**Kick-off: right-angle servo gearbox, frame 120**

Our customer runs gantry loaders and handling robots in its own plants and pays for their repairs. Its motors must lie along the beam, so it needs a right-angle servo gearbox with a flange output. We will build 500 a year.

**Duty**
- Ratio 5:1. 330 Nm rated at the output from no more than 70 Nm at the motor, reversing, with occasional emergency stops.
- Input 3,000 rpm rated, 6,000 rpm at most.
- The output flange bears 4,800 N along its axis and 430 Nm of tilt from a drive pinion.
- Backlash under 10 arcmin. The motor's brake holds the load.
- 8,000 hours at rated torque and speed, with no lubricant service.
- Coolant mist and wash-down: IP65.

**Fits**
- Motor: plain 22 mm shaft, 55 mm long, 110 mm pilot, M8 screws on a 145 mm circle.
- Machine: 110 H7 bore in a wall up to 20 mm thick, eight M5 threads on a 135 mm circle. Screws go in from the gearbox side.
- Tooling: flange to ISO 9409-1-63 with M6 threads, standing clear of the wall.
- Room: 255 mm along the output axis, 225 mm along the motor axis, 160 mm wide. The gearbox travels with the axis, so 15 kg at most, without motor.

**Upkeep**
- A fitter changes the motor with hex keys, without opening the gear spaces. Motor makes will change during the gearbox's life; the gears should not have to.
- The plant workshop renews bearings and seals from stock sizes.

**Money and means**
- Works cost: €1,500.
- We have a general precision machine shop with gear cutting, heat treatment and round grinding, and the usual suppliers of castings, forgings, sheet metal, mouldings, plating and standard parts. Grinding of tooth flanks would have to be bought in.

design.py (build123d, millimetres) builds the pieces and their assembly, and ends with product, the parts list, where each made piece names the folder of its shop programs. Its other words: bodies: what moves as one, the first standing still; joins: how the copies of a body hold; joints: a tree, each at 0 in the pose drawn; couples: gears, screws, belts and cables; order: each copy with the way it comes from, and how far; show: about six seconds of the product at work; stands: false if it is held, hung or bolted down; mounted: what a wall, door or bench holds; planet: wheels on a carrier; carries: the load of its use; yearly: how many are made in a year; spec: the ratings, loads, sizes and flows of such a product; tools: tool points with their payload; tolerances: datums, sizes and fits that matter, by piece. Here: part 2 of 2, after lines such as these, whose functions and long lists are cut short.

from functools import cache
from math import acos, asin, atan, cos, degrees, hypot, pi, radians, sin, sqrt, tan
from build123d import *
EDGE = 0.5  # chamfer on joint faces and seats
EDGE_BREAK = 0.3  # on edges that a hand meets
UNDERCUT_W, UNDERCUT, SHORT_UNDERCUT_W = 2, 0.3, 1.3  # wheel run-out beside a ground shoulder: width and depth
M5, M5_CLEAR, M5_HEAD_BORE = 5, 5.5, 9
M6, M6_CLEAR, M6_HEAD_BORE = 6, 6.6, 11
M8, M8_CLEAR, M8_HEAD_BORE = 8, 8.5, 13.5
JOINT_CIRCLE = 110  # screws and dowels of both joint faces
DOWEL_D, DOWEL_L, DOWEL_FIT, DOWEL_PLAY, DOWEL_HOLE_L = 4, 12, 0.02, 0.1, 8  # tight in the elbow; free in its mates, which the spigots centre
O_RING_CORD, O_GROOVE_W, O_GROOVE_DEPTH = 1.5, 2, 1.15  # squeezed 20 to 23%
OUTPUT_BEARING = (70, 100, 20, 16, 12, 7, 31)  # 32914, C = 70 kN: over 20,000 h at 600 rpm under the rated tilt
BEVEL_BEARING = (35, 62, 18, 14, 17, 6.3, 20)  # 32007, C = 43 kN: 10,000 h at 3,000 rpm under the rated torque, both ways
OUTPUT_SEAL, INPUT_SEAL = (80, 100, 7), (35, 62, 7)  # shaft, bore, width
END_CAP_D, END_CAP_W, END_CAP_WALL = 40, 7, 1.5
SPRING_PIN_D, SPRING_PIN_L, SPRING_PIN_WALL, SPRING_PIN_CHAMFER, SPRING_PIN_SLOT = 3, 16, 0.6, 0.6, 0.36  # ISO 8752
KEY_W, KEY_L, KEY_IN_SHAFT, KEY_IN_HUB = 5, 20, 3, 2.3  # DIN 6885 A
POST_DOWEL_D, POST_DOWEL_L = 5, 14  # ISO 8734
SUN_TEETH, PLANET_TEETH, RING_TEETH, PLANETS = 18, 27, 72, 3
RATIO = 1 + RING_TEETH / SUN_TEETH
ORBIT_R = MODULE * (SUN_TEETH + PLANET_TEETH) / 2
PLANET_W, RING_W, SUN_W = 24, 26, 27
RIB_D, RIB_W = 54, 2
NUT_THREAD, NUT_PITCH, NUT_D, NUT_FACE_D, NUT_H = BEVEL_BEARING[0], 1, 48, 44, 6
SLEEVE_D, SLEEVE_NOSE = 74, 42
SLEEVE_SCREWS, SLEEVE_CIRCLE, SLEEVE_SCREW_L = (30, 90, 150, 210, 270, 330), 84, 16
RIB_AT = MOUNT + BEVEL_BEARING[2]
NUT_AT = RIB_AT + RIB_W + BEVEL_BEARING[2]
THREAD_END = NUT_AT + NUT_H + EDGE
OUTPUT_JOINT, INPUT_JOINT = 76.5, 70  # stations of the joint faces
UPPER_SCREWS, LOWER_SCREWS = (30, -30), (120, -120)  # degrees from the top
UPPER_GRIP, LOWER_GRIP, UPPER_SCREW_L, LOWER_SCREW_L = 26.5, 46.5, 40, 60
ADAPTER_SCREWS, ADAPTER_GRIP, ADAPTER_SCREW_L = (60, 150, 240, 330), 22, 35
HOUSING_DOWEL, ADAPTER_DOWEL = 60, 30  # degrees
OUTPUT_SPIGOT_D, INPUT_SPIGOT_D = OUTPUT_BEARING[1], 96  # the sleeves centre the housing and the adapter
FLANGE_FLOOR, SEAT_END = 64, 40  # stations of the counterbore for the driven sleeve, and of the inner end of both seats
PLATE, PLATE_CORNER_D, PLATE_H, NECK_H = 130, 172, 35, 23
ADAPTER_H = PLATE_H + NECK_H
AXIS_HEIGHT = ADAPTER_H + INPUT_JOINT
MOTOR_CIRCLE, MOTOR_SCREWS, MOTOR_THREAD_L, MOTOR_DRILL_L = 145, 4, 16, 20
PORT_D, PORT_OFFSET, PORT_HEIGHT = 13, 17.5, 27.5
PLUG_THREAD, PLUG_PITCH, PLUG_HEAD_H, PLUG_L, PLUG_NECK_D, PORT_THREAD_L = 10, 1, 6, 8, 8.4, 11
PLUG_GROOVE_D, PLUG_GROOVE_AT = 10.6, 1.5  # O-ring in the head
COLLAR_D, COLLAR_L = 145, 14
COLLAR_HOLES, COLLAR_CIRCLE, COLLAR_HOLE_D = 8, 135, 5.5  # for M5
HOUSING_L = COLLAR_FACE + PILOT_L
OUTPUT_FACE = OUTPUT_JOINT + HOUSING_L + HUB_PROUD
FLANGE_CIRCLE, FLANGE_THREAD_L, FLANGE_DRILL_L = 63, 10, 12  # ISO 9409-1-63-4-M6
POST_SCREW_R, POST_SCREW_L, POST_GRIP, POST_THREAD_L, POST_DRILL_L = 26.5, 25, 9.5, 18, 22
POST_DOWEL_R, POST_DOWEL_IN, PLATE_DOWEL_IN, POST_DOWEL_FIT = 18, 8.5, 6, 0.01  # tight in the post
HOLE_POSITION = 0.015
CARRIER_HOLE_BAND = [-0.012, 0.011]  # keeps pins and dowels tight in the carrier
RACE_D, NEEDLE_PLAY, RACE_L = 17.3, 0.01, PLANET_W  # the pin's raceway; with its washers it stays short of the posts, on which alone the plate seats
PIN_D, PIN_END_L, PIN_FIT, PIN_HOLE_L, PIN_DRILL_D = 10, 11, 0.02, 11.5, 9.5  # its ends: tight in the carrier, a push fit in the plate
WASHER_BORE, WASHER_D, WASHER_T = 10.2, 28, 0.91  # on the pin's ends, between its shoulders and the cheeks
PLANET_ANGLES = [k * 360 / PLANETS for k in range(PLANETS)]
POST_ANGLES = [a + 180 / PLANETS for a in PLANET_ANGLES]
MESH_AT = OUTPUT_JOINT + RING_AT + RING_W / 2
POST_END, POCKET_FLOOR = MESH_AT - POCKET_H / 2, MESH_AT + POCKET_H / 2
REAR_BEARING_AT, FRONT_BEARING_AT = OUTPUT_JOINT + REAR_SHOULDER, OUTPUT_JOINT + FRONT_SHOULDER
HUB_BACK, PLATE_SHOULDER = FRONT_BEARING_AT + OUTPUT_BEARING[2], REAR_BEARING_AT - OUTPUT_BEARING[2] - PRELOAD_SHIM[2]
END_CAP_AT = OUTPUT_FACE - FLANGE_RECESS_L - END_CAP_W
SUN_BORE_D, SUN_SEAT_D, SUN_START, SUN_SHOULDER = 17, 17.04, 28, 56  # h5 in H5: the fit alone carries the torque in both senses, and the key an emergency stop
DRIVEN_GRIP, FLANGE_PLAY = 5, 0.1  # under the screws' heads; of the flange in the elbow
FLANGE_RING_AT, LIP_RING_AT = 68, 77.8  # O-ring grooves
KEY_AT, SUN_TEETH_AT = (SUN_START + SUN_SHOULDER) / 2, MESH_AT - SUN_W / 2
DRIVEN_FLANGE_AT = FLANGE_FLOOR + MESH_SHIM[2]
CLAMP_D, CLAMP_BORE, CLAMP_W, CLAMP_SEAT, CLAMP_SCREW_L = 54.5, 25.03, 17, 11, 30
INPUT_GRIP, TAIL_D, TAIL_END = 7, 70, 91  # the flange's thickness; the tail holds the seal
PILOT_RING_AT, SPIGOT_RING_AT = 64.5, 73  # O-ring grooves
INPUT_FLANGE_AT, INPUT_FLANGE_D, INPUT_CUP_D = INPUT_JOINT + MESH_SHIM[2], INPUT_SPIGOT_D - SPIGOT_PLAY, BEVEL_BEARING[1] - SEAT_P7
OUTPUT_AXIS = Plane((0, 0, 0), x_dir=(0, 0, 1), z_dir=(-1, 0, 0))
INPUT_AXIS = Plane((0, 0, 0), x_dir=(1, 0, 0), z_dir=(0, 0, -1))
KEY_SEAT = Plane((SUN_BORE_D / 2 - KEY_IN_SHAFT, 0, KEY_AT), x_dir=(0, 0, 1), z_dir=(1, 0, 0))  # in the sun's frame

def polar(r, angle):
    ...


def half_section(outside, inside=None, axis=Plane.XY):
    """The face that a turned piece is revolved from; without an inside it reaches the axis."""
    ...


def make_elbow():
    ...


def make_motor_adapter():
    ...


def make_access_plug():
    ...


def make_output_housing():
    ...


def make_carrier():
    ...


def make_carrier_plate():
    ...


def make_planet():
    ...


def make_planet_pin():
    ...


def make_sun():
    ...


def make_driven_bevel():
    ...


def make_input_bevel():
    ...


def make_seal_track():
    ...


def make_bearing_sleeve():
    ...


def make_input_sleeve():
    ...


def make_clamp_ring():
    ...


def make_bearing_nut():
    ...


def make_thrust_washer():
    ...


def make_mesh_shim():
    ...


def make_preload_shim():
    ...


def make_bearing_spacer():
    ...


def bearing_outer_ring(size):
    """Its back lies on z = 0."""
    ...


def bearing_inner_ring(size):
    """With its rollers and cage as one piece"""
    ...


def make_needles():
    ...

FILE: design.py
def shaft_seal(size):
    """DIN 3760 A: the air side lies on z = 0, lip and garter spring face the grease."""
    shaft, bore, width = size
    r, room = shaft / 2, (bore - shaft) / 2
    case = [(0.93, 0), (1, 0.1), (1, 0.9), (0.93, 1), (0.82, 1), (0.8, 0.95), (0.8, 0.28)]
    lip = [(0.3, 0.28), (0.25, 0.42), (0.3, 0.56), (0.3, 0.76), (0.36, 0.8), (0.36, 0.88), (0.3, 0.95), (0.23, 0.95), (0, 0.72), (0.205, 0.28), (0.22, 0)]
    with BuildPart() as seal:
        with BuildSketch(Plane.XZ):
            with BuildLine():
                Polyline(*[(r + a * room, b * width) for a, b in case], *[(r + a * width, b * width) for a, b in lip], close=True)
            make_face()
            with Locations((r + 0.34 * width, 0.66 * width)):
                Circle(0.07 * width)
        revolve(axis=Axis.Z)
    return seal.part


def make_end_cap():
    with BuildPart() as cap:
        revolve(half_section([(END_CAP_D, 0, EDGE), (END_CAP_D, END_CAP_W, EDGE)]), Axis.Z)
        Cylinder(END_CAP_D / 2 - 2 * END_CAP_WALL, END_CAP_W - END_CAP_WALL, align=(Align.CENTER, Align.CENTER, Align.MIN), mode=Mode.SUBTRACT)
    return cap.part


def o_ring(outside):
    with BuildPart() as ring:
        Torus((outside - O_RING_CORD) / 2, O_RING_CORD / 2)
    return ring.part


def make_key():
    with BuildPart() as key:
        with BuildSketch():
            SlotOverall(KEY_L, KEY_W)
        extrude(amount=KEY_W)
        chamfer(key.edges().group_by(Axis.Z)[0] + key.edges().group_by(Axis.Z)[-1], EDGE_BREAK)
    return key.part


def make_spring_pin():
    with BuildPart() as pin:
        with Locations((0, 0, -SPRING_PIN_L / 2)):
            Cylinder(SPRING_PIN_D / 2, SPRING_PIN_L)
            chamfer(pin.edges().filter_by(GeomType.CIRCLE), SPRING_PIN_CHAMFER, 0.5 * SPRING_PIN_WALL)
            Cylinder(SPRING_PIN_D / 2 - SPRING_PIN_WALL, SPRING_PIN_L, mode=Mode.SUBTRACT)
        with Locations((0, -SPRING_PIN_D / 2, -SPRING_PIN_L / 2)):
            Box(SPRING_PIN_SLOT, SPRING_PIN_D, SPRING_PIN_L, mode=Mode.SUBTRACT)
    return pin.part


def dowel_pin(d, length):
    with BuildPart() as dowel:
        revolve(half_section([(d, 0, EDGE), (d, length, EDGE)]), Axis.Z)
    return dowel.part


def cap_screw(d, length):
    """ISO 4762: the head stands on z = 0."""
    head, key = {M5: (8.5, 4), M6: (10, 5), M8: (13, 6)}[d]
    with BuildPart() as screw:
        revolve(half_section([(d, -length, 0.6), (d, 0), (head, 0), (head, d, 0.1 * d)]), Axis.Z)
        with BuildSketch(Plane.XY.offset(d)):
            RegularPolygon(key / 2, 6, major_radius=False)
        extrude(amount=-0.55 * d, mode=Mode.SUBTRACT)
    return screw.part


# ================================================================ assembly
CROSSING = Pos(0, 0, AXIS_HEIGHT)
FLIP = Rot(180, 0, 0)
PLUG_SEAT = Location((PORT_OFFSET, PLUG_HEAD_H - PLATE / 2, PORT_HEIGHT), (90, 0, 0))


def on_output(station, r=0, angle=0):
    return CROSSING * OUTPUT_AXIS.location * Rot(0, 0, angle) * Pos(r, 0, station)


def on_input(station, r=0, angle=0):
    return CROSSING * INPUT_AXIS.location * Rot(0, 0, angle) * Pos(r, 0, station)


def on_planets(*stations):
    return [on_output(s, ORBIT_R, a) for a in PLANET_ANGLES for s in stations]


if __name__ == "__main__":
    output_pair = [on_output(FRONT_BEARING_AT), on_output(REAR_BEARING_AT) * FLIP]
    driven_pair, input_pair = ([on_axis(RIB_AT) * FLIP, on_axis(RIB_AT + RIB_W)] for on_axis in (on_output, on_input))
    sun_shaft = on_output(0, 0, 180)
    sleeve_seats = [on_axis(station, SLEEVE_CIRCLE / 2, a) for on_axis, station in ((on_output, DRIVEN_FLANGE_AT + DRIVEN_GRIP), (on_input, INPUT_FLANGE_AT + INPUT_GRIP))
                    for a in SLEEVE_SCREWS]
    output_outer, bevel_outer = bearing_outer_ring(OUTPUT_BEARING), bearing_outer_ring(BEVEL_BEARING)
    output_inner, bevel_inner = bearing_inner_ring(OUTPUT_BEARING), bearing_inner_ring(BEVEL_BEARING)
    planet, pin, washer, needles = make_planet(), make_planet_pin(), make_thrust_washer(), make_needles()
    mesh_shim, spacer, nut, housing_ring = make_mesh_shim(), make_bearing_spacer(), make_bearing_nut(), o_ring(OUTPUT_SPIGOT_D)
    dowel, post_dowel = dowel_pin(DOWEL_D, DOWEL_L), dowel_pin(POST_DOWEL_D, POST_DOWEL_L)
    upper_screw, lower_screw, adapter_screw = (cap_screw(M6, length) for length in (UPPER_SCREW_L, LOWER_SCREW_L, ADAPTER_SCREW_L))
    sleeve_screw, post_screw = cap_screw(M5, SLEEVE_SCREW_L), cap_screw(M8, POST_SCREW_L)
    assembly = Compound(children=[
        on_output(OUTPUT_JOINT) * make_output_housing(),  # Output housing-1
        CROSSING * make_elbow(),  # Elbow-1
        Pos() * make_motor_adapter(),  # Motor adapter-1
        PLUG_SEAT * make_access_plug(),  # Access plug-1
        PLUG_SEAT * Pos(0, 0, PLUG_GROOVE_AT + O_GROOVE_W / 2) * o_ring(PORT_D),  # Plug O-ring-1
        *[on_output(OUTPUT_JOINT - UPPER_GRIP, JOINT_CIRCLE / 2, a) * FLIP * upper_screw for a in UPPER_SCREWS],  # Upper housing screw
        *[on_output(OUTPUT_JOINT - LOWER_GRIP, JOINT_CIRCLE / 2, a) * FLIP * lower_screw for a in LOWER_SCREWS],  # Lower housing screw
        *[Pos(*polar(JOINT_CIRCLE / 2, a), ADAPTER_H - ADAPTER_GRIP) * FLIP * adapter_screw for a in ADAPTER_SCREWS],  # Adapter screw
        on_output(OUTPUT_JOINT - DOWEL_L / 2, JOINT_CIRCLE / 2, HOUSING_DOWEL) * dowel,  # Dowel-1
        Pos(*polar(JOINT_CIRCLE / 2, ADAPTER_DOWEL), ADAPTER_H - DOWEL_L / 2) * dowel,  # Dowel-2
        *[on_output(station + O_GROOVE_W / 2) * housing_ring for station in (FLANGE_RING_AT, LIP_RING_AT)],  # Housing O-ring
        on_input(PILOT_RING_AT + O_GROOVE_W / 2) * o_ring(SLEEVE_D),  # Input O-ring-1
        on_input(SPIGOT_RING_AT + O_GROOVE_W / 2) * o_ring(INPUT_SPIGOT_D),  # Adapter O-ring-1
        on_output(0) * make_carrier(),  # Carrier-1
        on_output(0) * make_carrier_plate(),  # Carrier plate-1
        *[on_output(POST_END + POST_DOWEL_IN - POST_DOWEL_L, POST_DOWEL_R, a) * post_dowel for a in POST_ANGLES],  # Carrier dowel
        *[on_output(POST_END - POST_GRIP, POST_SCREW_R, a) * FLIP * post_screw for a in POST_ANGLES],  # Carrier screw
        *[place * output_outer for place in output_pair],  # Output bearing outer ring
        *[place * output_inner for place in output_pair],  # Output bearing inner ring
        on_output(PLATE_SHOULDER) * make_preload_shim(),  # Preload shim-1
        on_output(OUTPUT_JOINT + HOUSING_L) * FLIP * shaft_seal(OUTPUT_SEAL),  # Output seal-1
        on_output(END_CAP_AT) * make_end_cap(),  # End cap-1
        *[place * planet for place in on_planets(MESH_AT - PLANET_W / 2)],  # Planet
        *[place * needles for place in on_planets(MESH_AT)],  # Needles
        *[place * washer for place in on_planets(POST_END, POCKET_FLOOR - WASHER_T)],  # Thrust washer
        *[place * pin for place in on_planets(POCKET_FLOOR - WASHER_T - RACE_L)],  # Planet pin
        sun_shaft * make_sun(),  # Sun-1
        sun_shaft * KEY_SEAT.location * make_key(),  # Key-1
        sun_shaft * make_driven_bevel(),  # Driven bevel-1
        on_output(0) * make_bearing_sleeve(),  # Bearing sleeve-1
        *[place * bevel_outer for place in driven_pair],  # Driven bearing outer ring
        *[place * bevel_inner for place in driven_pair],  # Driven bearing inner ring
        on_input(0) * make_input_bevel(),  # Input bevel-1
        on_input(0) * make_input_sleeve(),  # Input sleeve-1
        *[place * bevel_outer for place in input_pair],  # Input bearing outer ring
        *[place * bevel_inner for place in input_pair],  # Input bearing inner ring
        *[on_axis(RIB_AT) * spacer for on_axis in (on_output, on_input)],  # Bearing spacer
        *[on_axis(NUT_AT) * nut for on_axis in (on_output, on_input)],  # Bearing nut
        *[place * mesh_shim for place in (on_output(FLANGE_FLOOR), on_input(INPUT_JOINT))],  # Mesh shim
        *[place * sleeve_screw for place in sleeve_seats],  # Sleeve screw
        on_input(THREAD_END) * make_seal_track(),  # Seal track-1
        on_input(TAIL_END) * FLIP * shaft_seal(INPUT_SEAL),  # Input seal-1
        Pos(0, 0, PORT_HEIGHT) * make_clamp_ring(),  # Clamp ring-1
        Location((PORT_OFFSET, -CLAMP_SEAT, PORT_HEIGHT), (90, 0, 0)) * cap_screw(M8, CLAMP_SCREW_L),  # Clamp screw-1
        Location((0, -CLAMP_D / 2, PORT_HEIGHT), (90, 0, 0)) * make_spring_pin(),  # Spring pin-1
    ])


# ================================================================ product
def thread(male, d, pitch, start, end):
    start, end = ([0, 0, p] if isinstance(p, (int, float)) else list(p) for p in (start, end))
    return {"male": male, "d": d, "pitch": pitch, "from": start, "to": end}


def made(folder, material, finish, *threads):
    return {"folder": folder, "material": material, "finish": finish, **({"threads": list(threads)} if threads else {})}


def bought(name, material, finish, grams, *threads):
    return {"bought": name, "material": material, "finish": finish, "grams": grams, **({"threads": list(threads)} if threads else {})}


def bearing_pieces(place, name, grams):
    return {f"{place} bearing {part}": bought(name, "bearing steel", "ground steel", round(share * grams)) for part, share in (("outer ring", 0.33), ("inner ring", 0.67))}


def carrier_holes(pin_z, pin_size, dowel_z, dowel_size):
    rings = (ORBIT_R, PLANET_ANGLES, pin_z, pin_size), (POST_DOWEL_R, POST_ANGLES, dowel_z, dowel_size)
    return {"features": [{"at": [*polar(r, a), z], "size": size, "position": HOLE_POSITION} for r, angles, z, size in rings for a in angles]}


def copies(name, *numbers):
    return [f"{name}-{n}" for n in numbers]


def put(names, way=None, travel=None, **more):
    return {"put": [names] if isinstance(names, str) else names, **({"from": way, "travel": travel} if way else {}), **more}


def planet_steps(k):
    """The needles are packed in grease round a dummy pin, which the planet's own pin pushes out."""
    return [{"group": f"planet {k}", "steps": [put(f"Planet-{k}"), put(f"Needles-{k}", REAR, 30)]}, put(f"@planet {k}", REAR, 60)]


def sleeve_steps(place, sleeve, k, outward, shaft_steps):
    """A bevel in its sleeve, with both bearings packed with grease."""
    inward = [-v for v in outward]
    return [put(sleeve),
            put(f"{place} bearing outer ring-1", inward, 20),
            put(f"{place} bearing outer ring-2", outward, 40),
            {"group": f"{place} shaft", "steps": [*shaft_steps, put(f"{place} bearing inner ring-1", outward, 95), put(f"Bearing spacer-{k}", outward, 80)]},
            put(f"@{place} shaft", inward, 95),
            put(f"{place} bearing inner ring-2", outward, 75),
            put(f"Bearing nut-{k}", outward, 60),
            put(f"Mesh shim-{k}", inward, 55)]


FRONT, REAR, ABOVE, BELOW, NEAR = [-1, 0, 0], [1, 0, 0], [0, 0, 1], [0, 0, -1], [0, -1, 0]
CENTRE = [0, 0, AXIS_HEIGHT]
ALLOY, GEAR_STEEL, ALUMINIUM = "alloy steel 42CrMo4", "case-hardening steel 16MnCr5", "aluminium 6061-T6"
PALE_NICKEL, PALE_ANODISED = "#d8ece8 nickel", "#d8ece8 anodised aluminium"
BEVEL_BEARING_NAME = "taper roller bearing 32007, 35 x 62 x 18"
RATED_TORQUE, TILTING_MOMENT, AXIAL_LOAD = 330, 430, 4800
PINION_REACH = 50  # of a side load beyond the flange
MESH_LEAD = -365

product = {
    "name": "Right-angle planetary gearbox, frame 120, flange output, 5:1",
    "yearly": 500,
    "pieces": {
        "Output housing": made("output_housing", ALLOY, PALE_NICKEL),
        "Elbow": made("elbow", ALUMINIUM, PALE_ANODISED),
        "Motor adapter": made("motor_adapter", ALUMINIUM, PALE_ANODISED,
                              thread(False, PLUG_THREAD, PLUG_PITCH, *((PORT_OFFSET, PLUG_HEAD_H + depth - PLATE / 2, PORT_HEIGHT) for depth in (0, PORT_THREAD_L)))),
        "Access plug": made("access_plug", "free-cutting steel 11SMnPb30", PALE_NICKEL, thread(True, PLUG_THREAD, PLUG_PITCH, -UNDERCUT_W, -PLUG_L)),
        "Carrier": made("carrier", ALLOY, PALE_NICKEL),
        "Carrier plate": made("carrier_plate", ALLOY, "ground steel"),
        "Preload shim": made("preload_shim", "spring steel", "ground steel"),
        "Planet": made("planet", GEAR_STEEL, "bright steel"),
        "Planet pin": made("planet_pin", "bearing steel 100Cr6", "ground steel"),
        "Thrust washer": made("thrust_washer", "spring steel", "bright steel"),
        "Sun": made("sun", GEAR_STEEL, "bright steel"),
        "Driven bevel": made("driven_bevel", GEAR_STEEL, "bright steel", thread(True, NUT_THREAD, NUT_PITCH, NUT_AT, THREAD_END)),
        "Input bevel": made("input_bevel", GEAR_STEEL, "bright steel", thread(True, NUT_THREAD, NUT_PITCH, NUT_AT, THREAD_END)),
        "Bearing sleeve": made("bearing_sleeve", "steel C45", "blackened steel"),
        "Input sleeve": made("input_sleeve", ALUMINIUM, "bright aluminium"),
        "Mesh shim": made("mesh_shim", "spring steel", "ground steel"),
        "Bearing spacer": made("bearing_spacer", "spring steel", "ground steel"),
        "Bearing nut": made("bearing_nut", "steel C45", "blackened steel", thread(False, NUT_THREAD, NUT_PITCH, 0, NUT_H)),
        "Seal track": made("seal_track", "bearing steel 100Cr6", "ground steel"),
        "Clamp ring": made("clamp_ring", ALLOY, "blackened steel"),
        **bearing_pieces("Output", "taper roller bearing 32914, 70 x 100 x 20", 490),
        **bearing_pieces("Driven", BEVEL_BEARING_NAME, 225),
        **bearing_pieces("Input", BEVEL_BEARING_NAME, 225),
        "Needles": bought("full-complement needle bearing set, 21 needle rollers DIN 5402-3 3 x 23.8", "bearing steel", "bright steel", 28),
        "Output seal": bought("rotary shaft seal 80 x 100 x 7, type A, nbr", "rubber", "black rubber", 43),
        "Input seal": bought("rotary shaft seal 35 x 62 x 7, type A, fkm", "rubber FKM", "black rubber", 30),  # 11 m/s at 6,000 rpm
        "End cap": bought("rubber-covered sealing end cap 40 x 7, nbr", "rubber", "black rubber", 12),
        "Housing O-ring": {"bought": "ORING 97x1.5"},
        "Input O-ring": {"bought": "ORING 71x1.5"},
        "Adapter O-ring": {"bought": "ORING 93x1.5"},
        "Plug O-ring": {"bought": "ORING 10x1.5"},
        "Key": bought("parallel key DIN6885 A 5 x 5 x 20, steel C45", "steel C45", "bright steel", 3.7),
        "Spring pin": bought("slotted spring pin ISO 8752 3 x 16, heavy duty, 6.32 kN", "spring steel", "oiled spring steel", 0.5),
        "Carrier dowel": bought("hardened dowel pin 5 m6 x 14, steel, ISO 8734", "hardened steel, 60 HRC", "ground steel", 2.2),
        "Carrier screw": {"bought": f"ISO4762 M8x{POST_SCREW_L}", "finish": "blackened steel"},  # class 12.9
        "Sleeve screw": {"bought": f"ISO4762 M5x{SLEEVE_SCREW_L}", "finish": "blackened steel"},
        "Dowel": {"bought": "ISO2338 4x12"},
        "Upper housing screw": {"bought": f"ISO4762 M6x{UPPER_SCREW_L}", "finish": "blackened steel"},
        "Lower housing screw": {"bought": f"ISO4762 M6x{LOWER_SCREW_L}", "finish": "blackened steel"},
        "Adapter screw": {"bought": f"ISO4762 M6x{ADAPTER_SCREW_L}", "finish": "blackened steel"},
        "Clamp screw": {"bought": f"ISO4762 M8x{CLAMP_SCREW_L}", "finish": "blackened steel"},  # class 12.9 at 43 N m: the clamp holds about 220 N m
    },
    "bodies": {
        "housing": ["Output housing-1"],
        "input shaft": ["Input bevel-1", "Bearing spacer-2", "Bearing nut-2", "Seal track-1", "Clamp ring-1", "Clamp screw-1", "Spring pin-1", *copies("Input bearing inner ring", 1, 2)],
        "sun shaft": ["Driven bevel-1", "Sun-1", "Key-1", "Bearing spacer-1", "Bearing nut-1", *copies("Driven bearing inner ring", 1, 2)],
        "carrier": ["Carrier-1", "Carrier plate-1", "Preload shim-1", "End cap-1", *copies("Output bearing inner ring", 1, 2), *copies("Thrust washer", *range(1, 7)),
                    *copies("Planet pin", 1, 2, 3), *copies("Carrier dowel", 1, 2, 3), *copies("Carrier screw", 1, 2, 3)],
        **{f"planet {k}": [f"Planet-{k}", f"Needles-{k}"] for k in (1, 2, 3)},
    },
    "joins": [
        *[[ring, seat, "press"] for place, seat in (("Output", "Output housing-1"), ("Driven", "Bearing sleeve-1"), ("Input", "Input sleeve-1"))
          for ring in copies(f"{place} bearing outer ring", 1, 2)],
        *[[ring, f"{place} bevel-1", "press"] for place in ("Driven", "Input") for ring in copies(f"{place} bearing inner ring", 1, 2)],
        ["Output bearing inner ring-1", "Carrier-1", "press"], ["Output bearing inner ring-2", "Carrier plate-1", "press"], ["Seal track-1", "Input bevel-1", "press"],
        *[[pin, "Carrier-1", "press"] for pin in copies("Planet pin", 1, 2, 3) + copies("Carrier dowel", 1, 2, 3)],
        *[[dowel, "Elbow-1", "press"] for dowel in copies("Dowel", 1, 2)],
        ["Sun-1", "Driven bevel-1", "press"],
        ["Output seal-1", "Output housing-1", "press"], ["Input seal-1", "Input sleeve-1", "press"], ["End cap-1", "Carrier-1", "press"],
        ["Clamp ring-1", "Input bevel-1", "clamp"], ["Spring pin-1", "Clamp ring-1", "press"],
        # Nuts and screws are tightened solid, and thread-locked. The adapter screws' heads are bedded in the adhesive, which shuts their holes.
        ["Bearing nut-1", "Driven bevel-1", "glue"], ["Bearing nut-2", "Input bevel-1", "glue"],
        *[[screw, "Carrier-1", "glue"] for screw in copies("Carrier screw", 1, 2, 3)],
        *[[screw, "Output housing-1", "glue"] for screw in copies("Upper housing screw", 1, 2) + copies("Lower housing screw", 1, 2)],
        *[[screw, "Elbow-1", "glue"] for screw in copies("Adapter screw", 1, 2, 3, 4) + copies("Sleeve screw", *range(1, 13))],
    ],
    # It is sold without a motor, so it has no drives, brake, encoder or cables.
    "joints": [
        {"name": "input", "type": "hinge", "on": "housing", "moves": "input shaft", "at": [0, 0, AXIS_HEIGHT - RIB_AT], "axis": BELOW},
        {"name": "sun", "type": "hinge", "on": "housing", "moves": "sun shaft", "at": [-RIB_AT, 0, AXIS_HEIGHT], "axis": FRONT},
        {"name": "output", "type": "hinge", "on": "housing", "moves": "carrier", "at": [-MESH_AT, 0, AXIS_HEIGHT], "axis": FRONT},
        *[{"name": f"planet {k}", "type": "hinge", "on": "carrier", "moves": f"planet {k}", "at": list(place.position), "axis": FRONT}
          for k, place in enumerate(on_planets(MESH_AT), 1)],
    ],
    "couples": [
        {"follows": "sun", "drive": "input", "ratio": -1, "between": ["Driven bevel-1", "Input bevel-1"]},
        {"follows": "output", "drive": "sun", "ratio": 1 / RATIO, "between": ["Planet-1", "Sun-1"], "planet": True},
        *[{"follows": f"planet {k}", "drive": "output", "ratio": -RING_TEETH / PLANET_TEETH, "between": [f"Planet-{k}", "Output housing-1"], "planet": True} for k in (1, 2, 3)],
    ],

    "order": [
        put("Output housing-1"),
        # The planetary stage is stacked along its axis, nose down, and packed with 50 g of grease, which is no piece here
        put("Output bearing outer ring-1", FRONT, 35),
        {"group": "carrier unit", "steps": [
            put("Carrier-1"),
            put("Output bearing inner ring-1", REAR, 55),
            put(copies("Thrust washer", 2, 4, 6), REAR, 35),
            put(copies("Planet pin", 1, 2, 3), REAR, 45),
            put(copies("Carrier dowel", 1, 2, 3), REAR, 15),
            put("End cap-1", FRONT, 25)]},
        put("@carrier unit", FRONT, 75),
        *[step for k in (1, 2, 3) for step in planet_steps(k)],
        put(copies("Thrust washer", 1, 3, 5), REAR, 35),
        put("Output bearing outer ring-2", REAR, 30),
        {"group": "plate unit", "steps": [put("Carrier plate-1"), put("Preload shim-1", FRONT, 30), put("Output bearing inner ring-2", FRONT, 30)]},
        put("@plate unit", REAR, 35),
        put(copies("Carrier screw", 1, 2, 3), REAR, 50),
        put("Output seal-1", FRONT, 20),
        {"group": "angle unit", "steps": [
            put("Elbow-1"),
            {"group": "driven unit", "steps": [
                *sleeve_steps("Driven", "Bearing sleeve-1", 1, FRONT, [
                    put("Driven bevel-1"), {"group": "keyed sun", "steps": [put("Sun-1"), put("Key-1", BELOW, 10)]}, put("@keyed sun", FRONT, 65)]),
                put(copies("Housing O-ring", 1, 2), FRONT, 20)]},
            put("@driven unit", FRONT, 65),
            put(copies("Sleeve screw", *range(1, 7)), FRONT, 35),
            {"group": "input unit", "steps": [
                *sleeve_steps("Input", "Input sleeve-1", 2, BELOW, [put("Input bevel-1")]),
                put("Seal track-1", BELOW, 35),
                put("Input seal-1", BELOW, 35),
                put("Input O-ring-1", ABOVE, 50),
                put("Adapter O-ring-1", BELOW, 45)]},
            # Contact and backlash are checked dry, and the shims ground to suit. Then the bevel chamber gets its own 150 g of fluid grease through the open input seat.
            put("@input unit", BELOW, 55, lead=MESH_LEAD, at=CENTRE),
            put(copies("Sleeve screw", *range(7, 13)), BELOW, 50),
            put("Dowel-1", FRONT, 15),
            put("Dowel-2", BELOW, 15)]},
        put("@angle unit", REAR, 65),
        put(copies("Upper housing screw", 1, 2), REAR, 115),
        put(copies("Lower housing screw", 1, 2), REAR, 150),
        {"group": "clamp", "steps": [put("Clamp ring-1"), put("Clamp screw-1", NEAR, 50)]},
        put("@clamp", BELOW, 25),
        put("Spring pin-1", NEAR, 25),
        put("Motor adapter-1", BELOW, 50),
        put(copies("Adapter screw", 1, 2, 3, 4), BELOW, 80),
        {"group": "sealed plug", "steps": [put("Access plug-1"), put("Plug O-ring-1", NEAR, 10)]},
        put("@sealed plug", NEAR, 20),
    ],
    "show": [{"move": {"input": 360 * RATIO}, "seconds": 4, "steady": True}, {"move": {"input": 180 * RATIO}, "seconds": 2}],
    "tools": [{"on": "Carrier-1", "at": [-OUTPUT_FACE, 0, AXIS_HEIGHT], "payload_kg": round(AXIAL_LOAD / 9.81)}],
    "carries": [{"on": ["Carrier-1"], "newtons": AXIAL_LOAD, "way": REAR}],
    "tolerances": {
        "Carrier": carrier_holes(POCKET_FLOOR + PIN_HOLE_L / 2, CARRIER_HOLE_BAND, POST_END + POST_DOWEL_IN / 2, CARRIER_HOLE_BAND),
        "Carrier plate": carrier_holes(POST_END - PIN_HOLE_L / 2, "H6", POST_END - PLATE_DOWEL_IN / 2, "H7"),
        "Sun": {"features": [{"at": [-SUN_SEAT_D / 2, 0, KEY_AT], "size": "h5"}]},
        "Driven bevel": {"features": [{"at": [-SUN_BORE_D / 2, 0, KEY_AT], "size": "H5"}]},
    },
    "stands": False,
    "mounted": ["Output housing-1"],
    "spec": {
        "size": [OUTPUT_FACE + PLATE / 2, COLLAR_D, AXIS_HEIGHT + COLLAR_D / 2],
        "grams": 12800,  # with 200 g of grease
        "ip": 65,  # of the gear chamber; of the adapter too, once a motor is bedded on it with sealant
        "mates": [["Carrier-1", f"PCD {FLANGE_CIRCLE}"], ["Output housing-1", f"PCD {COLLAR_CIRCLE}"], ["Motor adapter-1", f"PCD {MOTOR_CIRCLE}"]],
        "loads": [{"joint": "output", "newton_metres": RATED_TORQUE}, {"on": "Carrier-1", "newtons": AXIAL_LOAD, "way": FRONT, "at": [-OUTPUT_FACE, 0, AXIS_HEIGHT]},
                  {"on": "Carrier-1", "newtons": round(1000 * TILTING_MOMENT / (OUTPUT_FACE + PINION_REACH - MESH_AT)), "way": BELOW, "at": [-OUTPUT_FACE - PINION_REACH, 0, AXIS_HEIGHT]}],
        "work": [{"drive": "input", "by": "motor", "out": "output", "travel": 360 / RATIO, "newtons": 1000 * RATED_TORQUE, "rated": 70000}],
    },
}
